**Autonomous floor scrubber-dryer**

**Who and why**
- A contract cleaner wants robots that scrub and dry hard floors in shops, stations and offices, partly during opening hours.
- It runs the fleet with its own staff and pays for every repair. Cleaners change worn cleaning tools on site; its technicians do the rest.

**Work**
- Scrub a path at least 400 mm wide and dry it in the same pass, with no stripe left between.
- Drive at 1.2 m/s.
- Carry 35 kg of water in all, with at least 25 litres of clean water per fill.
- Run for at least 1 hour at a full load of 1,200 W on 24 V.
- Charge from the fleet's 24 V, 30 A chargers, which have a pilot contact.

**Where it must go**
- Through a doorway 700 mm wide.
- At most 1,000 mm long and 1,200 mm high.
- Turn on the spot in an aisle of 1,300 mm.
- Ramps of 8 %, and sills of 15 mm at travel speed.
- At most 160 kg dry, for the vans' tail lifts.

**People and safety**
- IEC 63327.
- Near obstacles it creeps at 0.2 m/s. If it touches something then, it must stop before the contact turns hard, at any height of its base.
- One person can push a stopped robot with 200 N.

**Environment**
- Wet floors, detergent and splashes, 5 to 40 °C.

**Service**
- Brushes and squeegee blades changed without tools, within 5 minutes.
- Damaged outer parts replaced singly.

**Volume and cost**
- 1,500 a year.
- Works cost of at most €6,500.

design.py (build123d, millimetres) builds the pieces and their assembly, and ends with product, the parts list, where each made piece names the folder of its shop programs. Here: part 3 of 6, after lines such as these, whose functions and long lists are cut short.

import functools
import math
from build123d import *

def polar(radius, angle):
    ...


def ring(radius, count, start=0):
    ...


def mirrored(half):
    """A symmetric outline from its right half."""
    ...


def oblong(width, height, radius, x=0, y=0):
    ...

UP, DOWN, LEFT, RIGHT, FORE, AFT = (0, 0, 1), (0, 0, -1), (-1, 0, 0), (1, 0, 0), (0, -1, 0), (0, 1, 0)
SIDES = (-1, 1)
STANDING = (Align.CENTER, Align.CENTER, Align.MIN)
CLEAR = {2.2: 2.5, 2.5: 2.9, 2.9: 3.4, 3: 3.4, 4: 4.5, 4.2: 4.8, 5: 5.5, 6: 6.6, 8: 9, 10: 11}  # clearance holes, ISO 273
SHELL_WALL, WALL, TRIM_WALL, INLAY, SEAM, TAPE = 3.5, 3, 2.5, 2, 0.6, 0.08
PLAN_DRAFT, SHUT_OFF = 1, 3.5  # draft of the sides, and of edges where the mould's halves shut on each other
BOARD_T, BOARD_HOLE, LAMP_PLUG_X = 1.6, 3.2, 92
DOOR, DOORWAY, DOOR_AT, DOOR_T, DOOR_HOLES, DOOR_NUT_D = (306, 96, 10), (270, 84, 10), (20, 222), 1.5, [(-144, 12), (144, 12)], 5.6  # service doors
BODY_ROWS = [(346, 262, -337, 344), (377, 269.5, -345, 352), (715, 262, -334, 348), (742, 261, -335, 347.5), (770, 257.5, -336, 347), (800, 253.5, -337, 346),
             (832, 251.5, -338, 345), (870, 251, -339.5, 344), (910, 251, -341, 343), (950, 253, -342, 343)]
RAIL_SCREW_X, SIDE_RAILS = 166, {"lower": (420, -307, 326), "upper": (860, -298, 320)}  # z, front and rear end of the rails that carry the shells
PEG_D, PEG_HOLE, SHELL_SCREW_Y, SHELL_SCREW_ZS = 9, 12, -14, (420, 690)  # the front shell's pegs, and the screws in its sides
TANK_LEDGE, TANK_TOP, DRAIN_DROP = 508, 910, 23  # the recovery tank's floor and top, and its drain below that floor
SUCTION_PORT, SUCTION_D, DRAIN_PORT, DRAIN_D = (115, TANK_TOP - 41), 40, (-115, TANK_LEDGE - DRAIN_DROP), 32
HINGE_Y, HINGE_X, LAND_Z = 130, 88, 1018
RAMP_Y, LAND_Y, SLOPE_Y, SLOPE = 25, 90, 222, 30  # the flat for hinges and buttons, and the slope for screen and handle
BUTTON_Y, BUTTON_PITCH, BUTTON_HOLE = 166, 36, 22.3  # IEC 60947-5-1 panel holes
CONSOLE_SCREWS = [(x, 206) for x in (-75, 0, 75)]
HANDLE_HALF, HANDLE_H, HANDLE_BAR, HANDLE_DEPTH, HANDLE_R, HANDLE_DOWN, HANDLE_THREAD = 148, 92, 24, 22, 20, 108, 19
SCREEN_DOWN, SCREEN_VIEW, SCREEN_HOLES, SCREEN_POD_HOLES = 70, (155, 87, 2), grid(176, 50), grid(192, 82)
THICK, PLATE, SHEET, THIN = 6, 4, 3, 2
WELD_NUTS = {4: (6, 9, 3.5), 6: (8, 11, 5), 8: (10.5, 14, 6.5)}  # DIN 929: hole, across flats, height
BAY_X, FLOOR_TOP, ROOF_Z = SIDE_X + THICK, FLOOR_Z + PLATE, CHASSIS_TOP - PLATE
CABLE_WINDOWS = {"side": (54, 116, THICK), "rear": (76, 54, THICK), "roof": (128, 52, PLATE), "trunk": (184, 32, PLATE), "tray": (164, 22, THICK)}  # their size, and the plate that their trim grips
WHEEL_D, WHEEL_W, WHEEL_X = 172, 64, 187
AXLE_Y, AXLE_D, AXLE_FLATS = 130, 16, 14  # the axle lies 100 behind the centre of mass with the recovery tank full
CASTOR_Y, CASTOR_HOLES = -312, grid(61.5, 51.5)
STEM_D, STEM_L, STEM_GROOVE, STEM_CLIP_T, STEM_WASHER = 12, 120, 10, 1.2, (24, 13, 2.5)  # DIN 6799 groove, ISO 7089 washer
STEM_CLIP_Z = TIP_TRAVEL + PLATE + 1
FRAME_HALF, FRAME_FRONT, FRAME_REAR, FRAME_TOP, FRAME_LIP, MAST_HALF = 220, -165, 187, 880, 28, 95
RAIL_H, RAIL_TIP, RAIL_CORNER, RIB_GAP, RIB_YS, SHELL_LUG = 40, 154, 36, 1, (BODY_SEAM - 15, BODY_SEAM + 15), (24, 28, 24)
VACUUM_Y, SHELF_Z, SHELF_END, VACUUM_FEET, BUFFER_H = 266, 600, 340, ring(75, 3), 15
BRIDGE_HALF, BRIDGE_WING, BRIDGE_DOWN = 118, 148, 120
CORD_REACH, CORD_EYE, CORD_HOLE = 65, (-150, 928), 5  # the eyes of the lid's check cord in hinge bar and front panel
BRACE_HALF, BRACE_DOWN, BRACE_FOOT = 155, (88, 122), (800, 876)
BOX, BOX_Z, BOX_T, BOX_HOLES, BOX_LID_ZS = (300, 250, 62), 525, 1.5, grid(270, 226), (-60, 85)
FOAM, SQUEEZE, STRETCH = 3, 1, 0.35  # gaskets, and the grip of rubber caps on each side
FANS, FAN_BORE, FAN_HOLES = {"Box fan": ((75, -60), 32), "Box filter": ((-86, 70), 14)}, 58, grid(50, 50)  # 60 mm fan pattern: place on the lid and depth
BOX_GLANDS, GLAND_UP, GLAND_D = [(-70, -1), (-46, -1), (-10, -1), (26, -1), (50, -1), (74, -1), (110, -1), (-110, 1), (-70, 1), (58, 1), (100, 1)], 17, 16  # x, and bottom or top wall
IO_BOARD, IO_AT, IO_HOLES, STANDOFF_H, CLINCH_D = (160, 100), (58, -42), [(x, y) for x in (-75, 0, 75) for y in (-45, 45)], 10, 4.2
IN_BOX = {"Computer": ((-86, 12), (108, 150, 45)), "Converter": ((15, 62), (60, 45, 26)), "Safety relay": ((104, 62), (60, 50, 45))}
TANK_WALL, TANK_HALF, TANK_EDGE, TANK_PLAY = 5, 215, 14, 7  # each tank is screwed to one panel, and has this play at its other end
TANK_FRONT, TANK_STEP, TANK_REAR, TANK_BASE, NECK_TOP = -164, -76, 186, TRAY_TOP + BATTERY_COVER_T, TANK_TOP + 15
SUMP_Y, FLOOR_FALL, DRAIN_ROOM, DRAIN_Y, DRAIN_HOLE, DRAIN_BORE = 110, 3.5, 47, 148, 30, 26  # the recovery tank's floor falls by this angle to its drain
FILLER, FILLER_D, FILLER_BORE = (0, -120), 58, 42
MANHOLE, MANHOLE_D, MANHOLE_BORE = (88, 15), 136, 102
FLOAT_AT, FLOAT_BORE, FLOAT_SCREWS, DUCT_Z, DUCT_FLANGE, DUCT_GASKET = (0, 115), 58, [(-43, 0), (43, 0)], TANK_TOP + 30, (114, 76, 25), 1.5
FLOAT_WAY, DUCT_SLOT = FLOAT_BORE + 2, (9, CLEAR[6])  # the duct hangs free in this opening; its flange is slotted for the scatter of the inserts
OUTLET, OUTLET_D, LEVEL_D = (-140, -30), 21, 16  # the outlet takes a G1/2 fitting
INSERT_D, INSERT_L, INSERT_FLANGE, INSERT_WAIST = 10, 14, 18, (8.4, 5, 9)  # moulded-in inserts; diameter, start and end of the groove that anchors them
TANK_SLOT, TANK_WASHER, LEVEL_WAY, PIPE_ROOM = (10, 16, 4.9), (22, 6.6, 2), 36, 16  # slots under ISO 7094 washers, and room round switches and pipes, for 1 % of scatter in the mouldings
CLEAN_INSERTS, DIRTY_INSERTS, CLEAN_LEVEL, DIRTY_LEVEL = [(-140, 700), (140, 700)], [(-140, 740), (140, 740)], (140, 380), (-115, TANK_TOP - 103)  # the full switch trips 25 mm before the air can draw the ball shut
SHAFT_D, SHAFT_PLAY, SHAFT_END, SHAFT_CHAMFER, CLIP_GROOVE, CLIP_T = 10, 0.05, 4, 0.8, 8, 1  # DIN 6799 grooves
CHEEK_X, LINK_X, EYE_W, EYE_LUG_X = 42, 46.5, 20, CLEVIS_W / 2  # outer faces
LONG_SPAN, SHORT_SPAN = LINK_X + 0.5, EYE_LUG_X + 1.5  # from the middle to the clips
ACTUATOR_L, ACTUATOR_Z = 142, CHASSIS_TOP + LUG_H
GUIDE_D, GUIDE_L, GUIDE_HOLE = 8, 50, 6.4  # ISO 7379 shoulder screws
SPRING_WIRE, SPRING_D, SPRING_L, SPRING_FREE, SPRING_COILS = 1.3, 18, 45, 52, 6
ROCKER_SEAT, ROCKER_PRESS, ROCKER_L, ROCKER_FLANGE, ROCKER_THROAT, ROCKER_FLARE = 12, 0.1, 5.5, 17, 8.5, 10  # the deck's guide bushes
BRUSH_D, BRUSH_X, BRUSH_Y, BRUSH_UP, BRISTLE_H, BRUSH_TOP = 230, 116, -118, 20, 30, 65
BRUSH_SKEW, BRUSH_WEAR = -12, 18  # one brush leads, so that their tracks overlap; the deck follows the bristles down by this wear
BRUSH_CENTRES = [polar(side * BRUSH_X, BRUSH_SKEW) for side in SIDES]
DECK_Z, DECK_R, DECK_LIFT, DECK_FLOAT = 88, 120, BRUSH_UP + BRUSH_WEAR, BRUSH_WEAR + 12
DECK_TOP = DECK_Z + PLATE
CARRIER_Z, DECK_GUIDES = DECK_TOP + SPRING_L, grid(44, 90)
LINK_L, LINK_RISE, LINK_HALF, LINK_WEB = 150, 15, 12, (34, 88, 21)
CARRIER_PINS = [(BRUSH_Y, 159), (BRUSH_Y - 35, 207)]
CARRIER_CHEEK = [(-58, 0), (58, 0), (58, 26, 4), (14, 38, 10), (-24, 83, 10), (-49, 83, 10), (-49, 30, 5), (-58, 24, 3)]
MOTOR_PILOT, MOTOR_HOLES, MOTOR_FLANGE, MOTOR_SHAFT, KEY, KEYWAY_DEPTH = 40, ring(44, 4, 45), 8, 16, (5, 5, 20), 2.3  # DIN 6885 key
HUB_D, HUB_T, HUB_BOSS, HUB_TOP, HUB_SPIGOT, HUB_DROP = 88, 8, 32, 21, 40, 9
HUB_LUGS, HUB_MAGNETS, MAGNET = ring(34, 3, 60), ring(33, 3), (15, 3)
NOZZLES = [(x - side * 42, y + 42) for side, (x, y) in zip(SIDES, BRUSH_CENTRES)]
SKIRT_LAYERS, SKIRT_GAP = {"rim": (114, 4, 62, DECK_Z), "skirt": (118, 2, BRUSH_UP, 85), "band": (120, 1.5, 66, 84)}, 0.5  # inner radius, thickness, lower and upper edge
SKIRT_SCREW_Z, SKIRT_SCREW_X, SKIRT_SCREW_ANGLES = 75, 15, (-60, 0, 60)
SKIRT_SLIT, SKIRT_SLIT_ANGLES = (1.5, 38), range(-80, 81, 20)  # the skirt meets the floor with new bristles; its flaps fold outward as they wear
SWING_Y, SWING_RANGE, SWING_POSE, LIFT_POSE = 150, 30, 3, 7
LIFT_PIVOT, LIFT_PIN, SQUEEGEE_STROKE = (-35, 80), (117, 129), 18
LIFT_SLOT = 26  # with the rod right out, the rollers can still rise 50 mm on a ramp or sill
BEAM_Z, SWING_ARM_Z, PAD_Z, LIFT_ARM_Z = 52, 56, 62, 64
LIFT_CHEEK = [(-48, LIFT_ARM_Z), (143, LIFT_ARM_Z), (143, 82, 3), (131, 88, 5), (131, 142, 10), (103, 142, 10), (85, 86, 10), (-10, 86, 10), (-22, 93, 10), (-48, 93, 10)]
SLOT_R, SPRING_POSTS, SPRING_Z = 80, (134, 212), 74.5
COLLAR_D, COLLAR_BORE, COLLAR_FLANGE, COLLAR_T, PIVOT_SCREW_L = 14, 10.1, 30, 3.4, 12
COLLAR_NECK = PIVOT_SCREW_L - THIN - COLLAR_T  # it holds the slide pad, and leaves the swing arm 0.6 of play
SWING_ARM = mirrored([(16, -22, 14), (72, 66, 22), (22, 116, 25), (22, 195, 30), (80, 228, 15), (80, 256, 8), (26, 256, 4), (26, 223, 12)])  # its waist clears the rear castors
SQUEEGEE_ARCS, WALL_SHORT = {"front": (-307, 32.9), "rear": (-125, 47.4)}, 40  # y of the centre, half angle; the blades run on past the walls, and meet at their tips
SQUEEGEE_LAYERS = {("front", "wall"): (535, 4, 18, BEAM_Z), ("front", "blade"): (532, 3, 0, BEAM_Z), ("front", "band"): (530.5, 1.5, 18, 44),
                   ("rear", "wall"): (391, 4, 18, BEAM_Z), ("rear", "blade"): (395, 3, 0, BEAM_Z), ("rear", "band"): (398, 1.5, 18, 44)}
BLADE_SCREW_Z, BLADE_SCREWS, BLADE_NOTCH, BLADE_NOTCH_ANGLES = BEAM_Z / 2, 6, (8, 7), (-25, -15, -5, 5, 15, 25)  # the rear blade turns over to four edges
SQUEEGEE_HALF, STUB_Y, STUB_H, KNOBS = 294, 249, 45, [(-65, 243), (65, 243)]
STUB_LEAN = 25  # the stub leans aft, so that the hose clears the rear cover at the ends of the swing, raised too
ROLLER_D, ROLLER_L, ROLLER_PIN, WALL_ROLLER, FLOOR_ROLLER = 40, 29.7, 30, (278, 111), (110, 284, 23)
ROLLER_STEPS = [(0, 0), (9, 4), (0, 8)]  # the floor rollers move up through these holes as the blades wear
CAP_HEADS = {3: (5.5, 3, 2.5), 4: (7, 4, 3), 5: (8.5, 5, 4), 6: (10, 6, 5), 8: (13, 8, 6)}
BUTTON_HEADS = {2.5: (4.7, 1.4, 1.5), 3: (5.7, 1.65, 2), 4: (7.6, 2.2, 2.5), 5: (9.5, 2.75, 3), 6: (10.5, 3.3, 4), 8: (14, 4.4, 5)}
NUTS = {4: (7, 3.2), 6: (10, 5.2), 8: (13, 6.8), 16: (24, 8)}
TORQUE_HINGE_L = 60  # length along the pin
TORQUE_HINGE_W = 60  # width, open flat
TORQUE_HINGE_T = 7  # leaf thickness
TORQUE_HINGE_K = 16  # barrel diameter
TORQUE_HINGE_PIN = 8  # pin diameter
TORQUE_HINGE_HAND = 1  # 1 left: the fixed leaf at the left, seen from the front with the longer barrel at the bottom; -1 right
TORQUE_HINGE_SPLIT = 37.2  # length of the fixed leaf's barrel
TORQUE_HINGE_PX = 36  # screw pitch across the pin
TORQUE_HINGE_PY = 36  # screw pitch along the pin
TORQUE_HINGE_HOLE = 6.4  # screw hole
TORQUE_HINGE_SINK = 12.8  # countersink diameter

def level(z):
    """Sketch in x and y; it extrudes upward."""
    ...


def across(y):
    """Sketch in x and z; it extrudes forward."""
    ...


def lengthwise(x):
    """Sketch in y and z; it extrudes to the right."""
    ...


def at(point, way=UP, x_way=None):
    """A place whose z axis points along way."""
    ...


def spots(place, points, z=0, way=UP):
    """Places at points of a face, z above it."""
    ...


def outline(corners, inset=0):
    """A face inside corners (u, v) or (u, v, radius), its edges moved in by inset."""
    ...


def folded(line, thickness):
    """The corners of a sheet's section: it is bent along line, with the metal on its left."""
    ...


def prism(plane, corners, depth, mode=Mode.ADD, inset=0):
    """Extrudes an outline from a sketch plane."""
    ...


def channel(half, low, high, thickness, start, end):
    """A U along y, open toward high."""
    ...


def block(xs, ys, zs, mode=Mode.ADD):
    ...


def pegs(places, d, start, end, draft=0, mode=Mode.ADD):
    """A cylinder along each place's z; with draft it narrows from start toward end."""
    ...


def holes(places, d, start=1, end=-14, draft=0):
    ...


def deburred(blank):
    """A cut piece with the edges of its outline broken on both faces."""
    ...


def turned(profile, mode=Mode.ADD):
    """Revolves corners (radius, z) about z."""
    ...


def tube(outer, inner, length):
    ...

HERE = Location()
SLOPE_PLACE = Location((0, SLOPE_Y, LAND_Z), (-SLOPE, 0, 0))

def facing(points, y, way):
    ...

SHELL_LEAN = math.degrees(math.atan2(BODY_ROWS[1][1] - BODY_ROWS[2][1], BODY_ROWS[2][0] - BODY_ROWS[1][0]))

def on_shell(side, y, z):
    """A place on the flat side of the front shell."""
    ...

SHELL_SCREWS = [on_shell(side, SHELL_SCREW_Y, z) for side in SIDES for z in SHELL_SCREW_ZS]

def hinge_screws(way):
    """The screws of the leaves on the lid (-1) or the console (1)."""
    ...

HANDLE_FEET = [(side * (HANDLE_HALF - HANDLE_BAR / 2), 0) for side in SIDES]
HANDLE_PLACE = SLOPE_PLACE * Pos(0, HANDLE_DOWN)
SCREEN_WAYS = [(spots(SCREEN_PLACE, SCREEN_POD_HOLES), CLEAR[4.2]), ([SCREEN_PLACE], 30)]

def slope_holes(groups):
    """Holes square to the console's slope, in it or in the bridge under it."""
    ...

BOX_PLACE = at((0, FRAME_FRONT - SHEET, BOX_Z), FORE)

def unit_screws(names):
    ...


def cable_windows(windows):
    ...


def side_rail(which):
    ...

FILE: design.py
def make_lower_rail():
    return side_rail("lower")


def make_upper_rail():
    return side_rail("upper")


def make_shell_rib():
    """It backs a shell's side beside the seam, from the lower rail to the upper."""
    back = [(half - SHELL_WALL - RIB_GAP, z) for z, half, _, _ in BODY_ROWS[1:-1]]
    x, (low, _, _), (high, _, _) = FRAME_HALF + SHEET, *SIDE_RAILS.values()
    with BuildPart() as rib:
        prism(across(SHEET / 2), [*back, (x, high + RAIL_H / 2), (x, low - RAIL_H / 2)], SHEET)
    return rib.part


SHELL_LUG_PLACES = [Location(on_shell(side, RIB_YS[0] - SHEET / 2, z).position, (0, 90 - side * (90 + SHELL_LEAN), 0)) * Pos(-SHELL_WALL, 0) for side in SIDES for z in SHELL_SCREW_ZS]


def make_shell_lug():
    """An angle on a rib that takes a screw through the side of the front shell."""
    foot, leg, height = SHELL_LUG
    with BuildPart() as lug:
        prism(level(-height / 2), folded([polar(leg, -90 - PLAN_DRAFT), (0, 0), (-foot, 0)], SHEET), height)
        holes([at((SHELL_LUG_PLACES[-1].inverse() * SHELL_SCREWS[-1]).position, (*polar(1, -PLAN_DRAFT), 0))], 4)
    return lug.part


def make_handle_brace():
    """A U under the handle's feet, whose legs stand on the rear panel."""
    top, (start, end) = -WALL - SHEET, BRACE_DOWN
    feet = [tuple((SLOPE_PLACE.inverse() * Pos(0, FRAME_REAR + SHEET, z)).position)[1:] for z in BRACE_FOOT]
    with BuildPart() as brace:
        channel(BRACE_HALF, top, top - 24, SHEET, start, end)
        for x in (-BRACE_HALF, BRACE_HALF - SHEET):
            prism(lengthwise(x), [(start, top - 24), (end, top - 24), *feet], SHEET)
        holes(spots(Pos(0, HANDLE_DOWN), HANDLE_FEET, top), CLEAR[8])
        holes(spots(Pos(0, SCREEN_DOWN), SCREEN_POD_HOLES, top), 13)
    return brace.part


def make_vacuum_shelf():
    start = FRAME_REAR + SHEET
    with BuildPart() as shelf:
        prism(across(SHELF_END), folded([(MAST_HALF, SHELF_Z - 70), (MAST_HALF, SHELF_Z), (-MAST_HALF, SHELF_Z), (-MAST_HALF, SHELF_Z - 70)], SHEET), SHELF_END - start)
        prism(lengthwise(-MAST_HALF), [(start + 20, SHELF_Z - 70), (SHELF_END, SHELF_Z - 70), (SHELF_END, SHELF_Z - 22)], 2 * MAST_HALF, Mode.SUBTRACT)
        holes([Pos(0, VACUUM_Y, SHELF_Z)], 100)
        holes(spots(Pos(0, VACUUM_Y), VACUUM_FEET, SHELF_Z), CLEAR[4])
    return shelf.part


def make_console_bridge():
    """The steel under the console that takes the hinges and the handle."""
    knee = SLOPE_Y - WALL * math.tan(math.radians(SLOPE / 2))
    end = (SLOPE_PLACE * Pos(0, BRIDGE_DOWN, -WALL)).position
    with BuildPart() as bridge:
        prism(lengthwise(-BRIDGE_HALF), folded([(end.Y, end.Z), (knee, LAND_Z - WALL), (HINGE_Y + 4, LAND_Z - WALL)], SHEET), 2 * BRIDGE_HALF)
        prism(Plane(SLOPE_PLACE).offset(-WALL - SHEET), mirrored([(BRIDGE_HALF, 50), (BRIDGE_WING, HANDLE_DOWN - 14, 8), (BRIDGE_WING, BRIDGE_DOWN, 8)]), SHEET)
        prism(level(LAND_Z - 10), oblong(2 * BUTTON_PITCH + 34, 42, 5, 0, BUTTON_Y), 10, Mode.SUBTRACT)
        holes(spots(HERE, hinge_screws(1), LAND_Z), WELD_NUTS[6][0])
        holes(spots(HERE, CONSOLE_SCREWS, LAND_Z), CLEAR[6])
        slope_holes([*SCREEN_WAYS, (spots(HANDLE_PLACE, HANDLE_FEET), CLEAR[8])])
    return bridge.part


def make_hinge_bar():
    with BuildPart() as bar:
        prism(level(-THICK), oblong(2 * HINGE_X + TORQUE_HINGE_PY + 20, 22, 4), THICK)
        prism(Plane((-HINGE_X, 0, -THICK)), mirrored([(7, -CORD_REACH - 9, 6), (26, 0)]), THICK)
        holes([Pos(-HINGE_X, -CORD_REACH)], CORD_HOLE)
        holes(spots(HERE, [(x, 0) for x, _ in hinge_screws(-1)]), 6)
    return bar.part


BOX_LID_SCREWS = [at((side * (BOX[0] / 2 + BOX_T), z, BOX[2] - 9), (side, 0, 0)) for side in SIDES for z in BOX_LID_ZS]
BOX_TOP = BOX[2] + FOAM - SQUEEZE + BOX_T
FAN_PLACES = {name: Pos(*centre, BOX_TOP) for name, (centre, _) in FANS.items()}
GLAND_PLACES = [at((x, end * BOX[1] / 2, GLAND_UP), (0, end, 0)) for x, end in BOX_GLANDS]


def make_electronics_box():
    # The sealant that closes its corners is left out
    x, y, z = BOX[0] / 2, BOX[1] / 2, BOX[2]
    corner = 2 * BOX_T + 0.5
    with BuildPart() as box:
        prism(across(y - corner), folded([(-x, z), (-x, 0), (x, 0), (x, z)], BOX_T), 2 * (y - corner))
        prism(lengthwise(corner - x), folded([(-y, z), (-y, 0), (y, 0), (y, z)], BOX_T), 2 * (x - corner))
        holes(spots(HERE, BOX_HOLES, BOX_T), CLEAR[3])
        holes(spots(Pos(*IO_AT), IO_HOLES, BOX_T), CLINCH_D)
        holes([BOX_PLACE.inverse() * place for place in unit_screws(IN_BOX)] + BOX_LID_SCREWS, CLINCH_D)
        holes(GLAND_PLACES, GLAND_D)
    return box.part


def make_box_lid():
    x, top = BOX[0] / 2 + BOX_T, BOX_TOP
    with BuildPart() as lid:
        prism(across(BOX[1] / 2 + 2), folded([(x, top - 20), (x, top), (-x, top), (-x, top - 20)], BOX_T), BOX[1] + 4)
        holes(BOX_LID_SCREWS, CLEAR[3])
        for place in FAN_PLACES.values():
            holes([place], FAN_BORE)
            holes(spots(place, FAN_HOLES), CLEAR[4])
    return lid.part


def make_box_gasket():
    with BuildPart() as gasket:
        prism(Plane.XY, oblong(BOX[0], BOX[1] + 4, 3), FOAM)
        prism(Plane.XY, oblong(BOX[0] - 20, BOX[1] - 18, 3), FOAM, Mode.SUBTRACT)
    return gasket.part


def make_io_board():
    with BuildPart() as board:
        Box(*IO_BOARD, BOARD_T, align=STANDING)
        holes(spots(HERE, IO_HOLES, BOARD_T), BOARD_HOLE)
    return board.part


# ---------------------------------------------------------------- tanks


def tank_body(profile, inset):
    prism(lengthwise(inset - TANK_HALF), profile, 2 * (TANK_HALF - inset), inset=inset)


def on_ledge(y, radius):
    """A corner on the slope where one tank lies on the other."""
    return y, TANK_LEDGE + (SUMP_Y - y) * math.tan(math.radians(FLOOR_FALL)), radius


def tank_neck(centre, d, inset):
    with BuildPart(mode=Mode.PRIVATE) as neck:
        pegs([Pos(*centre)], d - 2 * inset, TANK_TOP - 10, NECK_TOP - inset)
        fillet(neck.edges().group_by(Axis.Z)[-1], 6 - inset)
    add(neck.part)
    fillet([edge for edge in edges().filter_by(GeomType.CIRCLE) if abs(edge.radius - d / 2 + inset) < 0.01 and edge.arc_center.Z < TANK_TOP + 0.1], 2 + inset)


CLEAN_SEATS, DIRTY_SEATS = facing(CLEAN_INSERTS, TANK_FRONT, FORE), facing(DIRTY_INSERTS, TANK_REAR, AFT) + spots(Pos(*FLOAT_AT), FLOAT_SCREWS, TANK_TOP)


def insert_body():
    """The section of an insert below the tank's face."""
    r, (waist, start, end) = INSERT_D / 2, INSERT_WAIST
    return [(0, -INSERT_L), (r, -INSERT_L), (r, -end), (waist / 2, -end), (waist / 2, -start), (r, -start), (r, 0)]


def insert_bosses(places, inset):
    """The inserts are bolted into the mould, and the wall closes over each as a blind boss."""
    r, depth = INSERT_D / 2 + inset, INSERT_L + inset
    with BuildPart(mode=Mode.PRIVATE) as boss:
        turned([(0, -depth), (r, -depth, inset), (r, 0), (0, 0)] if inset else [*insert_body(), (0, 0)])
    add([place * boss.part for place in places], mode=Mode.SUBTRACT)


@functools.cache
def clean_tank_skin(inset=0):
    """An L: the recovery tank nests on its ledge, and its riser brings the filler up under the lid."""
    r, rear, step = TANK_EDGE + 1, TANK_REAR - TANK_PLAY, TANK_LEDGE - DRAIN_ROOM
    with BuildPart(mode=Mode.PRIVATE) as tank:
        tank_body([(TANK_FRONT, TANK_BASE, r), (rear, TANK_BASE, r), (rear, step, r), (SUMP_Y, step, 10), on_ledge(SUMP_Y, r), on_ledge(TANK_STEP, 10),
                   (TANK_STEP, TANK_TOP, r), (TANK_FRONT, TANK_TOP, r)], inset)
        fillet(tank.edges().group_by(Axis.X)[0] + tank.edges().group_by(Axis.X)[-1], TANK_EDGE - inset)
        for side in SIDES:
            for y in (-105, -27, 51):  # sunk panels stiffen the sides
                floor = Plane(at((side * (TANK_HALF - 7 - inset), y, 430), (side, 0, 0)))
                with BuildPart(mode=Mode.SUBTRACT) as panel:
                    extrude(floor * outline(oblong(40, 90, 15), -0.58 * inset), amount=15, dir=floor.z_dir, taper=-30)
                    fillet(panel.faces().sort_by(Axis(floor.location))[0].edges(), 4 + inset)
        flanks = tank.faces().filter_by(Plane.YZ).sort_by(SortBy.AREA)[-2:]
        fillet([edge for flank in flanks for mouth in flank.inner_wires() for edge in mouth.edges()], 6 - inset)
        tank_neck(FILLER, FILLER_D - 2, inset)
        insert_bosses(CLEAN_SEATS, inset)
    return tank.part


def recovery_tank_skin(inset=0):
    r, front = TANK_EDGE + 1, TANK_STEP + TANK_PLAY
    with BuildPart(mode=Mode.PRIVATE) as tank:
        tank_body([on_ledge(front, r), on_ledge(SUMP_Y, 100), (TANK_REAR, TANK_LEDGE, r), (TANK_REAR, TANK_TOP, r), (front, TANK_TOP, r)], inset)
        fillet(tank.edges().group_by(Axis.X)[0] + tank.edges().group_by(Axis.X)[-1], TANK_EDGE - inset)
        flutes = [(side * TANK_HALF, y, way) for side, way in ((-1, LEFT), (1, RIGHT)) for y in (15, 90)] + [(x, y, way) for x in (-45, 45) for y, way in ((front, FORE), (TANK_REAR, AFT))]
        for x, y, way in flutes:  # they stiffen the walls against the vacuum
            prism(Plane((x, y, TANK_LEDGE - 20), way, UP), [(5, -24), (-7, -12, 6), (-7, 12, 6), (5, 24)], TANK_TOP - TANK_LEDGE + 40, Mode.SUBTRACT, -inset)
        tank_neck(MANHOLE, MANHOLE_D, inset)
        insert_bosses(DIRTY_SEATS, inset)
    return tank.part


def make_clean_tank():
    with BuildPart() as tank:
        add(clean_tank_skin())
        add(clean_tank_skin(TANK_WALL), mode=Mode.SUBTRACT)
        holes([Pos(*FILLER, NECK_TOP)], FILLER_BORE)
        holes([at((*OUTLET, TANK_BASE), DOWN)], OUTLET_D)
        holes(facing([CLEAN_LEVEL], TANK_FRONT, FORE), LEVEL_D)
    return tank.part


DIRTY_PORTS = [(SUCTION_PORT, SUCTION_D + 5), (DIRTY_LEVEL, LEVEL_D)]
DRAIN_PLACE = Pos(DRAIN_PORT[0], DRAIN_Y, TANK_LEDGE)


def make_recovery_tank():
    with BuildPart() as tank:
        add(recovery_tank_skin())
        add(recovery_tank_skin(TANK_WALL), mode=Mode.SUBTRACT)
        holes([Pos(*MANHOLE, NECK_TOP)], MANHOLE_BORE)
        holes([Pos(*FLOAT_AT, TANK_TOP)], FLOAT_WAY)
        holes([DRAIN_PLACE], DRAIN_HOLE, -1, TANK_WALL + 1)
        for port, d in DIRTY_PORTS:
            holes(facing([port], TANK_REAR, AFT), d)
    return tank.part


def tank_cover_skin(inset=0):
    """A cap over the neck, with a raised grip."""
    r = MANHOLE_D / 2 + TRIM_WALL + 0.5
    with BuildPart(mode=Mode.PRIVATE) as skin:
        with BuildSketch(Plane.XZ):
            add(outline(mirrored([(r + 0.4, -12 - 2 * inset), (r, TRIM_WALL, 3.5), (22, TRIM_WALL, 2), (21, 22, 5)]), inset))
            split(bisect_by=Plane.YZ)
        revolve(axis=Axis.Z)
    return skin.part


def make_tank_cover():
    with BuildPart() as cover:
        add(tank_cover_skin())
        add(tank_cover_skin(TRIM_WALL), mode=Mode.SUBTRACT)
    return cover.part


def make_tank_gasket():
    return tube(MANHOLE_D - 4, MANHOLE_BORE + 10, FOAM)


def make_duct_gasket():
    with BuildPart() as gasket:
        prism(Plane.XY, oblong(*DUCT_FLANGE), DUCT_GASKET)
        holes([HERE], FLOAT_BORE + 0.5, 0, DUCT_GASKET)
        holes(spots(HERE, FLOAT_SCREWS), INSERT_FLANGE + 0.5, 0, DUCT_GASKET)
    return gasket.part


# ---------------------------------------------------------------- lifts and brush deck

DECK_PLACE = Pos(0, BRUSH_Y)
BRUSH_PLACES = spots(DECK_PLACE, BRUSH_CENTRES)
LIFT_PLACE = Pos(0, SWING_Y + LIFT_PIVOT[0], LIFT_PIVOT[1]) * Rot(LIFT_POSE, 0, 0) * Pos(0, -LIFT_PIVOT[0], -LIFT_PIVOT[1])
SWING_PLACE = LIFT_PLACE * Rot(0, 0, SWING_POSE)
STUB_PLACE = SWING_PLACE * Location((0, STUB_Y, SWING_ARM_Z), (-STUB_LEAN, 0, 0))
ARM_PINS = [tuple((LIFT_PLACE * Pos(0, *pin)).position)[1:] for pin in (LIFT_PIVOT, LIFT_PIN)]
ROD_PINS = [CARRIER_PINS[0], ARM_PINS[1]]
ACTUATOR_YS = [y for y, _ in ROD_PINS]


def clipped_shaft(span):
    r, end = (SHAFT_D - SHAFT_PLAY) / 2, span + SHAFT_END
    half = [(r, span), (CLIP_GROOVE / 2, span), (CLIP_GROOVE / 2, span + CLIP_T + 0.1), (r, span + CLIP_T + 0.1), (r, end - SHAFT_CHAMFER), (r - SHAFT_CHAMFER, end), (0, end)]
    with BuildPart() as shaft:
        turned([(x, -z) for x, z in half[::-1]] + half)
    return shaft.part


def make_link_shaft():
    return clipped_shaft(LONG_SPAN)


def make_eye_pin():
    return clipped_shaft(SHORT_SPAN)


def make_lift_link():
    """Two link arms, bent down from one web."""
    start, end, top = LINK_WEB
    with BuildPart() as link:
        channel(LINK_X, top, 0, SHEET, start, end)
        for x in (-LINK_X, LINK_X - SHEET):
            prism(lengthwise(x), oblong(LINK_L + 2 * LINK_HALF, 2 * LINK_HALF, LINK_HALF - 1, LINK_L / 2), SHEET)
        holes([at((0, y, 0), RIGHT) for y in (0, LINK_L)], SHAFT_D, -LINK_X, LINK_X)
    return link.part


def make_deck_carrier():
    with BuildPart() as carrier:
        channel(CHEEK_X, 0, 100, PLATE, -60, 60)
        prism(lengthwise(-50), CARRIER_CHEEK, 100, Mode.INTERSECT)
        holes([at((0, y - BRUSH_Y, z - CARRIER_Z), RIGHT) for y, z in CARRIER_PINS], SHAFT_D + 2, -CHEEK_X, CHEEK_X)
        holes(spots(HERE, DECK_GUIDES, PLATE), ROCKER_SEAT)
    return carrier.part


def make_guide_bush():
    """Its bore flares both ways from a throat, so that the guide screw rocks as it slides: the four are the deck's gimbal."""
    r, throat, low = (ROCKER_SEAT + ROCKER_PRESS) / 2, ROCKER_THROAT / 2, 1 - ROCKER_L
    mouth = throat + ROCKER_L / 2 * math.tan(math.radians(ROCKER_FLARE))
    with BuildPart() as bush:
        turned([(mouth, 1), (throat, 1 - ROCKER_L / 2), (mouth, low), (r - 0.3, low), (r, low + 0.8), (r, 0), (ROCKER_FLANGE / 2, 0), (ROCKER_FLANGE / 2, 1)])
    return bush.part


def make_deck_plate():
    with BuildPart() as plate:
        with BuildSketch(level(DECK_Z)):
            SlotCenterToCenter(2 * BRUSH_X, 2 * DECK_R, rotation=BRUSH_SKEW)
        extrude(amount=PLATE)
        for centre in BRUSH_CENTRES:
            holes([Pos(*centre, DECK_TOP)], MOTOR_PILOT + 0.3)
            holes(spots(Pos(*centre), MOTOR_HOLES, DECK_TOP), CLEAR[6])
        holes(spots(HERE, DECK_GUIDES, DECK_TOP), GUIDE_HOLE)
        holes(spots(HERE, NOZZLES, DECK_TOP), CLEAR[8])
    return plate.part


def skirt_screws(radius):
    straight = [at((SKIRT_SCREW_X, side * radius, SKIRT_SCREW_Z), (0, side, 0)) for side in SIDES]
    return straight + [Pos(BRUSH_X, 0) * at((*polar(radius, angle), SKIRT_SCREW_Z), (*polar(1, angle), 0)) for angle in SKIRT_SCREW_ANGLES]


def skirt_slits():
    return [Pos(BRUSH_X, 0) * at((*polar(SKIRT_LAYERS["skirt"][0], angle), BRUSH_UP), (*polar(1, angle), 0)) for angle in SKIRT_SLIT_ANGLES]


def skirt_layer(which, hole):
    """A strip that runs round one brush."""
    radius, thickness, low, high = SKIRT_LAYERS[which]
    with BuildPart() as strip:
        with BuildSketch(level(low)):
            SlotCenterToCenter(2 * BRUSH_X, 2 * (radius + thickness))
            SlotCenterToCenter(2 * BRUSH_X, 2 * radius, mode=Mode.SUBTRACT)
        extrude(amount=high - low)
        split(bisect_by=lengthwise(SKIRT_GAP))
        holes(skirt_screws(radius + thickness), hole)
    return strip.part


def make_deck_rim():
    return skirt_layer("rim", 4)


def make_deck_skirt():
    with BuildPart() as skirt:
        add(skirt_layer("skirt", CLEAR[4]))
        with Locations(*skirt_slits()):
            Box(SKIRT_SLIT[0], 2 * SKIRT_SLIT[1], 10, mode=Mode.SUBTRACT)
    return skirt.part


def make_skirt_band():
    return deburred(skirt_layer("band", CLEAR[4]))


def make_brush_hub():
    bore = MOTOR_SHAFT / 2
    with BuildPart() as hub:
        turned([(bore, -HUB_DROP), (HUB_SPIGOT / 2 - 1, -HUB_DROP), (HUB_SPIGOT / 2, 1 - HUB_DROP), (HUB_SPIGOT / 2, 0), (HUB_D / 2, 0), (HUB_D / 2, HUB_T), (HUB_BOSS / 2, HUB_T, 0.4),
                (HUB_BOSS / 2, HUB_TOP - 0.5), (HUB_BOSS / 2 - 0.5, HUB_TOP), (bore + 0.5, HUB_TOP), (bore, HUB_TOP - 0.5)])
        block((0, bore + KEYWAY_DEPTH), (-KEY[0] / 2, KEY[0] / 2), (-HUB_DROP, HUB_TOP), Mode.SUBTRACT)
        holes(spots(HERE, HUB_LUGS, HUB_T), 6)
        holes(spots(HERE, HUB_MAGNETS), MAGNET[0], 0, MAGNET[1])
    return hub.part


def make_guide_spring():
    return tube(SPRING_D, SPRING_D - 2 * SPRING_WIRE, SPRING_L)


# ---------------------------------------------------------------- squeegee

SWING_SCREWS = [(0, 0), (0, SLOT_R)]


def make_lift_arm():
    with BuildPart() as arm:
        channel(LINK_X, LIFT_ARM_Z, 150, SHEET, -60, 150)
        prism(lengthwise(-50), LIFT_CHEEK, 100, Mode.INTERSECT)
        holes([at((0, *LIFT_PIVOT), RIGHT)], SHAFT_D, -LINK_X, LINK_X)
        with BuildSketch(Plane.YZ):  # the actuator's shaft runs on in these slots, and leaves the squeegee to follow the floor by its weight
            with Locations((LIFT_PIN[0], LIFT_PIN[1] - LIFT_SLOT / 2 - 0.25)):
                SlotCenterToCenter(LIFT_SLOT, SHAFT_D + 0.5, rotation=90)
        extrude(amount=LINK_X, both=True, mode=Mode.SUBTRACT)
        holes(spots(HERE, SWING_SCREWS, LIFT_ARM_Z + SHEET), 8.4)
        holes([Pos(0, SPRING_POSTS[0], LIFT_ARM_Z + SHEET)], 3)
    return arm.part


def make_slide_pad():
    with BuildPart() as pad:
        prism(level(PAD_Z), oblong(70, SLOT_R + 44, 10, 0, SLOT_R / 2), THIN)
        holes(spots(HERE, SWING_SCREWS, LIFT_ARM_Z), SHAFT_D + 0.3)
    return pad.part


def make_swing_collar():
    with BuildPart() as collar:
        turned([(COLLAR_BORE / 2, -COLLAR_T), (COLLAR_FLANGE / 2, -COLLAR_T), (COLLAR_FLANGE / 2, 0), (COLLAR_D / 2, 0), (COLLAR_D / 2, COLLAR_NECK - 0.5),
                (COLLAR_D / 2 - 0.5, COLLAR_NECK), (COLLAR_BORE / 2, COLLAR_NECK)])
    return collar.part


def make_swing_arm():
    with BuildPart() as arm:
        with BuildSketch(level(SWING_ARM_Z)):
            add(outline(SWING_ARM))
            Circle(COLLAR_D / 2 + 0.2, mode=Mode.SUBTRACT)
            SlotArc(Edge.make_circle(SLOT_R, start_angle=90.2 - SWING_RANGE, end_angle=89.8 + SWING_RANGE), COLLAR_D + 0.8, mode=Mode.SUBTRACT)
        extrude(amount=THICK)
        holes(spots(HERE, KNOBS, PAD_Z), CLEAR[6])
        holes([Pos(0, SPRING_POSTS[1], PAD_Z)], 3)
    return arm.part


def squeegee_blank():
    with BuildPart() as plate:
        with BuildSketch(level(BEAM_Z)):
            with Locations((0, SQUEEGEE_ARCS["rear"][0])):
                Circle(SQUEEGEE_LAYERS["rear", "band"][0] + 2)
            with Locations((0, SQUEEGEE_ARCS["front"][0])):
                Circle(SQUEEGEE_LAYERS["front", "band"][0] - 3, mode=Mode.SUBTRACT)
            Rectangle(2 * SQUEEGEE_HALF, 700, mode=Mode.INTERSECT)
            x, y = WALL_ROLLER
            for side in SIDES:  # ears for the rollers
                add(outline([(side * u, *rest) for u, *rest in [(x - 8, y - 14, 10), (SQUEEGEE_HALF, y - 14, 12), (SQUEEGEE_HALF, y + 30), (x - 50, y + 72)]][::side]))
                add(outline(oblong(20, 50, 4, side * (FLOOR_ROLLER[0] - PLATE / 2), FLOOR_ROLLER[1] - 10)))
        extrude(amount=PLATE)
        holes([Pos(0, STUB_Y, SWING_ARM_Z)], SUCTION_D - 2 * THIN)
        holes(spots(HERE, KNOBS, SWING_ARM_Z), WELD_NUTS[6][0])
        holes(spots(HERE, mirrored([WALL_ROLLER]), SWING_ARM_Z), GUIDE_HOLE)
    return plate.part


def make_squeegee_plate():
    return deburred(squeegee_blank())


def on_arc(which, radius, angles, z):
    """Places on one of the squeegee's arcs that face away from its suction chamber."""
    way = 1 if which == "rear" else -1
    return [Pos(0, SQUEEGEE_ARCS[which][0]) * at((*polar(radius, 90 + angle), z), (*polar(way, 90 + angle), 0)) for angle in angles]


def strip_angle(which, kind):
    """Half the angle of a blade, band or wall."""
    return SQUEEGEE_ARCS[which][1] - (kind == "wall") * round(math.degrees(WALL_SHORT / SQUEEGEE_LAYERS[which, kind][0]), 1)


def blade_angles(which):
    return [(strip_angle(which, "wall") - 1.5) * (2 * k / (BLADE_SCREWS - 1) - 1) for k in range(BLADE_SCREWS)]


def blade_screws(which):
    radius, thickness, _, _ = SQUEEGEE_LAYERS[which, "band"]
    return on_arc(which, radius + thickness if which == "rear" else radius - 0.02, blade_angles(which), BLADE_SCREW_Z)


def squeegee_layer(which, kind, hole, notches=()):
    centre, half, (radius, thickness, low, high) = SQUEEGEE_ARCS[which][0], strip_angle(which, kind), SQUEEGEE_LAYERS[which, kind]
    with BuildPart() as strip:
        section = Location((0, centre, 0), (0, 0, 90 - half)) * (Plane.XZ * outline(oblong(thickness, high - low, 0, radius + thickness / 2, (low + high) / 2)))
        revolve(section, Axis((0, centre, 0), UP), 2 * half)
        holes(blade_screws(which), hole)
        for place in on_arc(which, radius, notches, 0):  # air enters through these
            with Locations(place):
                Box(BLADE_NOTCH[0], 2 * BLADE_NOTCH[1], 10, mode=Mode.SUBTRACT)
    return strip.part


def make_front_wall():
    return deburred(squeegee_layer("front", "wall", 4))


def make_rear_wall():
    return deburred(squeegee_layer("rear", "wall", 4))


def make_front_blade():
    return squeegee_layer("front", "blade", CLEAR[4], BLADE_NOTCH_ANGLES)


def make_rear_blade():
    return squeegee_layer("rear", "blade", CLEAR[4])


def make_front_band():
    return deburred(squeegee_layer("front", "band", CLEAR[4]))


def make_rear_band():
    return deburred(squeegee_layer("rear", "band", CLEAR[4]))


def make_hose_stub():
    """It stands on its mitred end; the welding jig holds it leaning straight aft."""
    with BuildPart() as stub:
        pegs([HERE], SUCTION_D, -SUCTION_D, STUB_H)
        holes([HERE], SUCTION_D - 2 * THIN, -SUCTION_D, STUB_H)
        split(bisect_by=Plane(Rot(STUB_LEAN, 0, 0)), keep=Keep.TOP)
    return stub.part


def make_roller_lug():
    with BuildPart() as lug:
        prism(lengthwise(-PLATE / 2), [(-11, -11, 8), (18, -9, 8), (18, BEAM_Z - FLOOR_ROLLER[2]), (-11, BEAM_Z - FLOOR_ROLLER[2])], PLATE)
        holes([at((PLATE, y, z), RIGHT) for y, z in ROLLER_STEPS], GUIDE_HOLE)
    return lug.part


def make_roller():
    r, bore = ROLLER_D / 2, GUIDE_D / 2 + 0.1
    with BuildPart() as roller:
        turned([(bore, 0), (r - 1, 0), (r, 1), (r, ROLLER_L - 1), (r - 1, ROLLER_L), (bore, ROLLER_L)])
    return roller.part


# ---------------------------------------------------------------- standard parts


def hexagon(across_flats, start, end, mode=Mode.ADD):
    prism(level(start), ring(across_flats / math.sqrt(3), 6), end - start, mode)


def revolved(profile):
    with BuildPart() as part:
        turned(profile)
    return part.part

@functools.cache
def make_screw(standard, d, length):
    r = d / 2
    shank = [(0, -length), (0.78 * r, -length), (r, 0.11 * d - length)]
    with BuildPart() as screw:
        if standard == "ISO4762":
            head, high, key = CAP_HEADS[d]
            turned([*shank, (r, 0), (head / 2, 0), (head / 2, 0.9 * high), (0.45 * head, high), (0, high)])
            hexagon(key, 0.45 * high, high, Mode.SUBTRACT)
        elif standard == "ISO7380":
            head, high, key = BUTTON_HEADS[d]
            turned([*shank, (r, 0), (head / 2, 0), (head / 2, 0.2 * high), (0.39 * head, 0.68 * high), (0.22 * head, high), (0, high)])
            hexagon(key, 0.4 * high, high, Mode.SUBTRACT)
        elif standard == "DIN653":
            turned([*shank, (r, 0), (2 * d, 0, 0.4), (2 * d, d - 0.5, 0.4), (0, d - 0.5)])
        elif standard == "ISO10642":
            turned([*shank, (r, -0.62 * d), (1.12 * d, 0), (0, 0)])
            hexagon(0.6 * d, -0.4 * d, 0, Mode.SUBTRACT)
        else:
            turned([(0, -length), (0.1 * d, -length), (r, 0.8 * d - length), (r, 0), (0.95 * d, 0), (0.95 * d, 0.48 * d), (0.62 * d, 0.83 * d), (0, 0.83 * d)])
            with Locations(Pos(0, 0, 0.83 * d), Location((0, 0, 0.83 * d), (0, 0, 90))):
                Box(d, 0.22 * d, 0.9 * d, mode=Mode.SUBTRACT)
    return screw.part


@functools.cache
def make_nut(d, locking=True):
    flats, high = NUTS[d]
    with BuildPart() as nut:
        hexagon(flats, 0, high)
        if locking:
            pegs([HERE], 0.94 * flats, high, high + max(0.3 * d, 1.8), 20)
        holes([HERE], d, 0, 2 * high)
    return nut.part


@functools.cache
def make_shoulder_screw(d=GUIDE_D, length=GUIDE_L):
    thread, head, high = d - 2, 1.5 * d + 1, 0.75 * d - 0.5
    with BuildPart() as screw:
        turned([(0, -d - 3), (thread / 2 - 0.6, -d - 3), (thread / 2, -d - 2.4), (thread / 2, 0), (d / 2 - 0.02, 0), (d / 2 - 0.02, length), (head / 2, length), (head / 2, length + high), (0, length + high)])
        hexagon(d / 2, length + 0.4 * high, length + high, Mode.SUBTRACT)
    return screw.part


@functools.cache
def make_bush(bore, length, flange):
    r = bore / 2
    return revolved([(r + 0.02, 1), (r + 0.02, 1 - length), (r + 0.7, 1 - length), (r + 1, 1.8 - length), (r + 1, 0), (flange / 2, 0), (flange / 2, 1)])


def make_e_clip(groove=CLIP_GROOVE, thickness=CLIP_T):
    r = groove / 2
    with BuildPart() as clip:
        pegs([HERE], 2 * groove, 0, thickness)
        holes([HERE], groove, thickness)
        prism(Plane.XY, [(0, 0.7 - r), (groove + 1, -r), (groove + 1, r), (0, r - 0.7)], thickness, Mode.SUBTRACT)
    return clip.part


def make_key():
    with BuildPart() as key:
        with BuildSketch(lengthwise(MOTOR_SHAFT / 2 - 3)):
            SlotOverall(KEY[2], KEY[0], rotation=90)
        extrude(amount=KEY[1])
    return key.part


def make_magnet():
    return revolved(oblong(MAGNET[0] / 2 - 0.04, MAGNET[1], 0, MAGNET[0] / 4 - 0.02, MAGNET[1] / 2))


def make_grommet(hole, bore, wall, lip=1.5):
    r = hole / 2
    return revolved([(bore / 2, lip), (r + 2.5, lip), (r + 2.5, 0), (r, 0), (r, -wall), (r + 0.8, -wall), (r - 0.5, -wall - 2), (bore / 2, -wall - 2)])


def make_cable_gland():
    with BuildPart() as gland:
        turned([(0, -8), (GLAND_D / 2, -8), (GLAND_D / 2, 5), (9, 5), (9, 20, 3), (0, 20)])
        hexagon(20, 0, 5)
        holes([HERE], 11, -8, 20)
    return gland.part


def make_edge_trim(kind):
    """A rubber channel round the edge of a cable window."""
    window, grip = cable_windows([(kind, 0, 0)])[0], CABLE_WINDOWS[kind][2]
    with BuildPart() as trim:
        prism(level(-1), window, grip + 2, inset=-3)
        prism(Plane.XY, window, grip, Mode.SUBTRACT, -3)
        prism(Plane.XY, window, grip)
        prism(level(-1), window, grip + 2, Mode.SUBTRACT, 1)
    return trim.part


def make_weld_nut(d):
    hole, flats, high = WELD_NUTS[d]
    with BuildPart() as nut:
        hexagon(flats, 0, high)
        pegs([HERE], hole - 0.1, 0, -0.1 * hole)
        holes([HERE], d, high)
    return nut.part


def make_clinch_nut():
    return revolved([(1.5, -0.9), (CLINCH_D / 2, -0.9), (CLINCH_D / 2, 0), (3.15, 0), (3.15, 1.5), (1.5, 1.5)])


def make_door_nut():
    """It is 0.1 tight in its seat, and the door's screw draws its flange against the cover."""
    r = (DOOR_NUT_D + 0.1) / 2
    return revolved([(2, -WALL), (r - 0.3, -WALL), (r, 0.3 - WALL), (r, 0), (4.5, 0), (4.5, 2), (2, 2)])


def make_tank_insert():
    # The knurl on its two lands is left out
    return revolved([*insert_body(), (INSERT_FLANGE / 2, 0), (INSERT_FLANGE / 2, 1), (3, 1), (3, -12.5), (0, -12.5)])


def make_pipe_grommet(d):
    """Its thin diaphragm lets the pipe stand 6 mm off the middle of the hole."""
    r, lip, low = (d + PIPE_ROOM) / 2 + STRETCH, d / 2 - STRETCH, -SHELL_WALL
    return revolved([(lip, 0.5), (r - 2, 0.5), (r - 2, 1.5), (r + 2.5, 1.5), (r + 2.5, 0), (r, 0), (r, low), (r + 0.8, low), (r - 0.5, low - 2), (r - 2, low - 2), (r - 2, -0.5), (lip, -0.5)])


def make_star_knob():
    with BuildPart() as knob:
        turned([(0, -16), (3, -16), (3, 0), (6, 0), (6, 10), (16, 12), (16, 21, 3), (0, 21)])
        holes(spots(HERE, ring(18, 7)), 9, 5, 22)
    return knob.part


def make_spring_post():
    with BuildPart() as post:
        turned([(0, -4), (1.5, -4), (1.5, 4), (2, 4), (2, 14), (3.5, 14), (3.5, 16), (0, 16)])
        hexagon(8, 0, 4)
    return post.part


def make_centring_spring():
    """Along y, between the middles of its two posts."""
    length = math.dist(polar(SPRING_POSTS[1], SWING_POSE), (SPRING_POSTS[0], 0))
    wire, d, post = 1.4, 14, 4
    eye = d / 2 - wire - post / 2
    with BuildPart() as spring:
        pegs([at((0, 0, 0), AFT)], d, 10, length - 10)
        holes([at((0, 0, 0), AFT)], d - 2 * wire, 10, length - 10)
        eyes = spots(HERE, [(0, eye), (0, length - eye)])
        pegs(eyes, d - 0.2, -wire / 2, wire / 2)
        for ends in ((eye, 12), (length - 12, length - eye)):
            block((0.1 - d / 2, d / 2 - 0.1), ends, (-wire / 2, wire / 2))
        holes(eyes, d - 2 * wire, -wire / 2, wire / 2)
    return spring.part


def make_nozzle():
    with BuildPart() as nozzle:
        turned([(0, -14), (4, -14), (4, 5), (3, 5), (3, 15), (3.5, 15), (2.8, 20), (0, 20)])
        hexagon(11, 0, 5)
        holes([HERE], 4, -14, 20)
    return nozzle.part


def torque_hinge_helper(side, low, high):
    """A leaf whose barrel reaches from low to high along the pin."""
    inner = TORQUE_HINGE_K / 2 + 0.3
    with BuildPart() as leaf:
        with Locations((side * (TORQUE_HINGE_W / 2 + inner) / 2, 0, TORQUE_HINGE_T / 2)):
            Box(TORQUE_HINGE_W / 2 - inner, TORQUE_HINGE_L, TORQUE_HINGE_T)
        fillet(leaf.edges().filter_by(Axis.Z).sort_by(lambda e: side * e.center().X)[-2:], 3)
        chamfer(leaf.faces().sort_by(Axis.Z)[-1].edges().sort_by(lambda e: side * e.center().X)[1:], 0.6)
        with Locations((side * (inner + 0.1) / 2, (low + high) / 2, TORQUE_HINGE_T / 2)):
            Box(inner + 0.1, high - low, TORQUE_HINGE_T)
        with Locations(Location((0, (low + high) / 2, TORQUE_HINGE_K / 2), (90, 0, 0))):
            Cylinder(TORQUE_HINGE_K / 2, high - low)
            Cylinder(TORQUE_HINGE_PIN / 2 + 0.02, high - low, mode=Mode.SUBTRACT)
        with Locations((side * TORQUE_HINGE_PX / 2, -TORQUE_HINGE_PY / 2, TORQUE_HINGE_T), (side * TORQUE_HINGE_PX / 2, TORQUE_HINGE_PY / 2, TORQUE_HINGE_T)):
            CounterSinkHole(TORQUE_HINGE_HOLE / 2, TORQUE_HINGE_SINK / 2, counter_sink_angle=90)
    return leaf.part


def make_torque_hinge_fixed_leaf():
    return torque_hinge_helper(-TORQUE_HINGE_HAND, -TORQUE_HINGE_L / 2, TORQUE_HINGE_SPLIT - TORQUE_HINGE_L / 2)


def make_torque_hinge_moving_leaf():
    return torque_hinge_helper(TORQUE_HINGE_HAND, TORQUE_HINGE_SPLIT - TORQUE_HINGE_L / 2 + 0.2, TORQUE_HINGE_L / 2)


def make_torque_hinge_pin():
    with BuildPart() as pin:
        with Locations(Location((0, 0, TORQUE_HINGE_K / 2), (90, 0, 0))):
            Cylinder(TORQUE_HINGE_PIN / 2, TORQUE_HINGE_L - 1)  # held in the fixed leaf; the moving one rubs on it
    return pin.part


# ---------------------------------------------------------------- wheels

TYRE_IN = WHEEL_X - BAY_X


def make_hub_axle():
    """The hub motors lie along z, from the side plate's outer face."""
    with BuildPart() as axle:
        turned([(4, -18), (AXLE_D / 2 - 1, -18), (AXLE_D / 2, -17), (AXLE_D / 2, 0), (15, 0), (15, 4), (10, 4), (10, 60), (0, 60), (0, 36), (4, 36)])
        for side in SIDES:
            block((side * AXLE_FLATS / 2, side * AXLE_D), (-AXLE_D, AXLE_D), (-18, 0), Mode.SUBTRACT)
    return axle.part


def make_hub_stator():
    with BuildPart() as stator:
        turned([(10, 35), (38, 35), (38, 20), (60, 20), (60, 54), (38, 54), (38, 39), (10, 39)])
        with PolarLocations(54, 18):
            Box(16, 4, 120, mode=Mode.SUBTRACT)
    return stator.part


def make_hub_brake():
    return revolved([(10, 26), (35, 26), (35, 28), (31, 28), (31, 29), (35, 29), (35, 35), (10, 35)])


def make_hub_encoder():
    return revolved([(10, 39), (16, 39), (16, 45), (28, 45), (28, 47), (10, 47)])


def make_hub_shell():
    return revolved([(65, 12), (70, 12), (70, 66), (40, 66), (36, 68), (0, 68), (0, 62), (18, 62), (18, 60), (21, 60), (21, 48), (26, 48), (26, 61), (65, 61)])


def make_hub_cover():
    return revolved([(17.5, 7), (70, 7), (70, 12), (26, 12), (26, 25.5), (21, 25.5), (21, 13), (17.5, 13)])


def make_tyre():
    return revolved([(70, TYRE_IN), (WHEEL_D / 2, TYRE_IN, 5), (WHEEL_D / 2, TYRE_IN + WHEEL_W, 5), (70, TYRE_IN + WHEEL_W)])


def castor_race(top):
    """The upper ball race and the king pin, riveted under the fork."""
    turned([(0, top), (17, top), (21, -6.9), (5, -6.9), (5, -14.1), (7.5, -14.1), (5, -16.5), (0, -16.5)])


def make_castor_plate():
    with BuildPart() as plate:
        prism(level(-2.5), oblong(77, 67, 6), 2.5)
        holes(spots(HERE, CASTOR_HOLES), 8.4)
        castor_race(-2.5)
    return plate.part


def make_castor_stem():
    r, low, high = (STEM_D - SHAFT_PLAY) / 2, STEM_CLIP_Z, STEM_CLIP_Z + STEM_CLIP_T + 0.05
    with BuildPart() as stem:
        castor_race(0)
        turned([(0, 0), (r, 0), (r, low), (STEM_GROOVE / 2, low), (STEM_GROOVE / 2, high), (r, high), (r, STEM_L - 1), (r - 1, STEM_L), (0, STEM_L)])
    return stem.part


def castor_fork(d, trail, height):
    axle = d / 2 - height
    with BuildPart() as fork:
        prism(lengthwise(-40), mirrored([(18.5, -height), (18.5, -11.5, 6)]), 100)
        prism(lengthwise(-40), mirrored([(16, -height), (16, -14, 3.5)]), 100, Mode.SUBTRACT)
        prism(across(20), [(-22, -11), (-22, -20), (trail - 7, axle - 10, 8), (trail + 12, axle - 10, 8), (22, -11)], 40, Mode.INTERSECT)
        pegs([HERE], 44, -11.5, -7, 15)
        holes([HERE], 10.2, 0, -15)
        pegs([at((trail, 0, axle), AFT)], 8, -18, 18)
        pegs([at((trail, 0, axle), way) for way in (FORE, AFT)], 13, 18, 22)
    return fork.part


def castor_tread(d, width):
    return revolved([(d / 2 - 10, -width / 2), (d / 2, -width / 2, 4), (d / 2, width / 2, 4), (d / 2 - 10, width / 2)])


def castor_centre(d, width):
    half = [(d / 2 - 10, width / 2 - 1), (d / 2 - 13, width / 2 - 1), (d / 2 - 14, 6), (9, 6), (9, 15.8), (4.05, 15.8)]
    return revolved(half + [(r, -z) for r, z in half[::-1]])


# ---------------------------------------------------------------- motors and brushes


def make_actuator_housing():
    """It hangs from its rear eye, with its motor behind the tube."""
    with BuildPart() as housing:
        with BuildSketch(level(-28)):
            with Locations((0, 19)):
                SlotCenterToCenter(38, 44, rotation=90)
        extrude(amount=-30)
        prism(lengthwise(-EYE_W / 2), mirrored([(10, -28), (10, 10, 9)]), EYE_W)
        holes([at((0, 0, 0), RIGHT)], SHAFT_D + 0.1, -EYE_W, EYE_W)
        turned([(10.15, -58), (16.5, -58), (16.5, 32 - ACTUATOR_L), (18, 32 - ACTUATOR_L), (18, 18 - ACTUATOR_L), (10.15, 18 - ACTUATOR_L)])
        pegs([Pos(0, 38)], 34, -58, -116)
        pegs([at((0, 38, -43), RIGHT)], 10, 20, 28)
    return housing.part


def make_actuator_rod():
    with BuildPart() as rod:
        turned([(0, -10), (8, -10), (10, -8), (10, ACTUATOR_L - 59), (0, ACTUATOR_L - 59)])
        holes([at((0, 0, 0), RIGHT)], SHAFT_D + 0.1, -EYE_W, EYE_W)
    return rod.part


def make_brush_motor():
    with BuildPart() as motor:
        turned([(11.05, -3), (MOTOR_PILOT / 2 - 0.5, -3), (MOTOR_PILOT / 2, -2.5), (MOTOR_PILOT / 2, 0), (51, 0), (51, MOTOR_FLANGE), (35, MOTOR_FLANGE), (35, 52), (38, 52), (38, 120), (37, 120), (37, 122),
                (38, 122), (38, 143, 5), (0, 143), (0, 30.1), (11.05, 30.1)])
        holes(spots(HERE, MOTOR_HOLES, MOTOR_FLANGE), CLEAR[6])
        pegs([at((0, 0, 130), AFT)], 13, 30, 44)
    return motor.part


def make_brush_shaft():
    shoulder, end = BRUSH_TOP + HUB_TOP - DECK_TOP, BRUSH_TOP - HUB_DROP + 1 - DECK_TOP
    r = MOTOR_SHAFT / 2 - 0.015
    with BuildPart() as shaft:
        turned([(3, end), (r - 0.8, end), (r, end + 0.8), (r, shoulder), (11, shoulder), (11, 30), (0, 30), (0, end + 18), (3, end + 18)])
        with Locations((0, 0, (shoulder + end) / 2)):
            add(make_key(), mode=Mode.SUBTRACT)
    return shaft.part


def make_brush_block():
    """A gutter on top leads the solution down through six holes."""
    low = BRUSH_UP + BRISTLE_H - BRUSH_TOP
    with BuildPart() as disc:
        turned([(HUB_SPIGOT / 2 + 0.2, low), (BRUSH_D / 2 - 5, low), (BRUSH_D / 2 - 5, 0, 4), (68, 0), (65, -6), (53, -6), (50, 0), (HUB_SPIGOT / 2 + 0.2, 0)])
        holes(spots(HERE, HUB_LUGS), 10.4, 0, -8)
        holes(spots(HERE, ring(59, 6)), 9, 0, low)
    return disc.part


def make_bristles():
    with BuildPart() as bristles:
        turned([(68, 0), (BRUSH_D / 2, 0), (BRUSH_D / 2 - 8, BRISTLE_H), (66, BRISTLE_H)])
        with PolarLocations(90, 24):
            Box(60, 4, 2 * BRISTLE_H - 4, mode=Mode.SUBTRACT)
    return bristles.part


def make_vacuum_motor():
    """A two-stage bypass motor: air enters on top and leaves by the horn."""
    with BuildPart() as motor:
        turned([(0, -85), (45, -85, 8), (45, 0), (65, 0), (65, 75, 10), (19, 75), (19, 100), (0, 100)])
        with PolarLocations(69, 3):
            Box(26, 16, 3, align=STANDING)
        pegs([at((0, 40, 42), RIGHT)], 36, 0, 90)
        holes([HERE], 34, 25, 100)
        holes([HERE], 116, 24, 60)
        holes([at((0, 40, 42), RIGHT)], 32, 0, 90)
        for offset in (-8, 0, 8):  # finger guards
            block((offset - 0.5, offset + 0.5), (-19, 19), (66, 72))
            block((72, 78), (40 + offset - 0.5, 40 + offset + 0.5), (42 - math.sqrt(17 ** 2 - offset ** 2), 42 + math.sqrt(17 ** 2 - offset ** 2)))
        holes([HERE], 44, -68, -12)
        holes([HERE], 8.1, -80, 25)
        holes(spots(HERE, VACUUM_FEET, 3), CLEAR[4])
    return motor.part


def make_vacuum_rotor():
    """Armature, shaft and the two fan wheels."""
    with BuildPart() as rotor:
        turned([(0, -80), (4, -80), (4, -66), (21, -66), (21, -14), (4, -14), (4, 52), (0, 52)])
        for z in (27, 44):
            pegs([HERE], 108, z, z + 1.5)
            with Locations((0, 0, z + 1.5)), PolarLocations(35, 7):
                Box(36, 1.2, 9, rotation=(0, 0, 35), align=STANDING)
    return rotor.part


def make_muffler():
    with BuildPart() as muffler:
        turned([(0, -130), (28, -130, 6), (28, 28, 6), (0, 28)])
        pegs([at((0, 0, 0), LEFT)], 42, 0, 55)
        holes([at((0, 0, 0), LEFT)], 36, 37, 55)
        holes([at((0, 0, 0), LEFT)], 30, 0, 55)
        holes([HERE], 36, -130, 18)
    return muffler.part
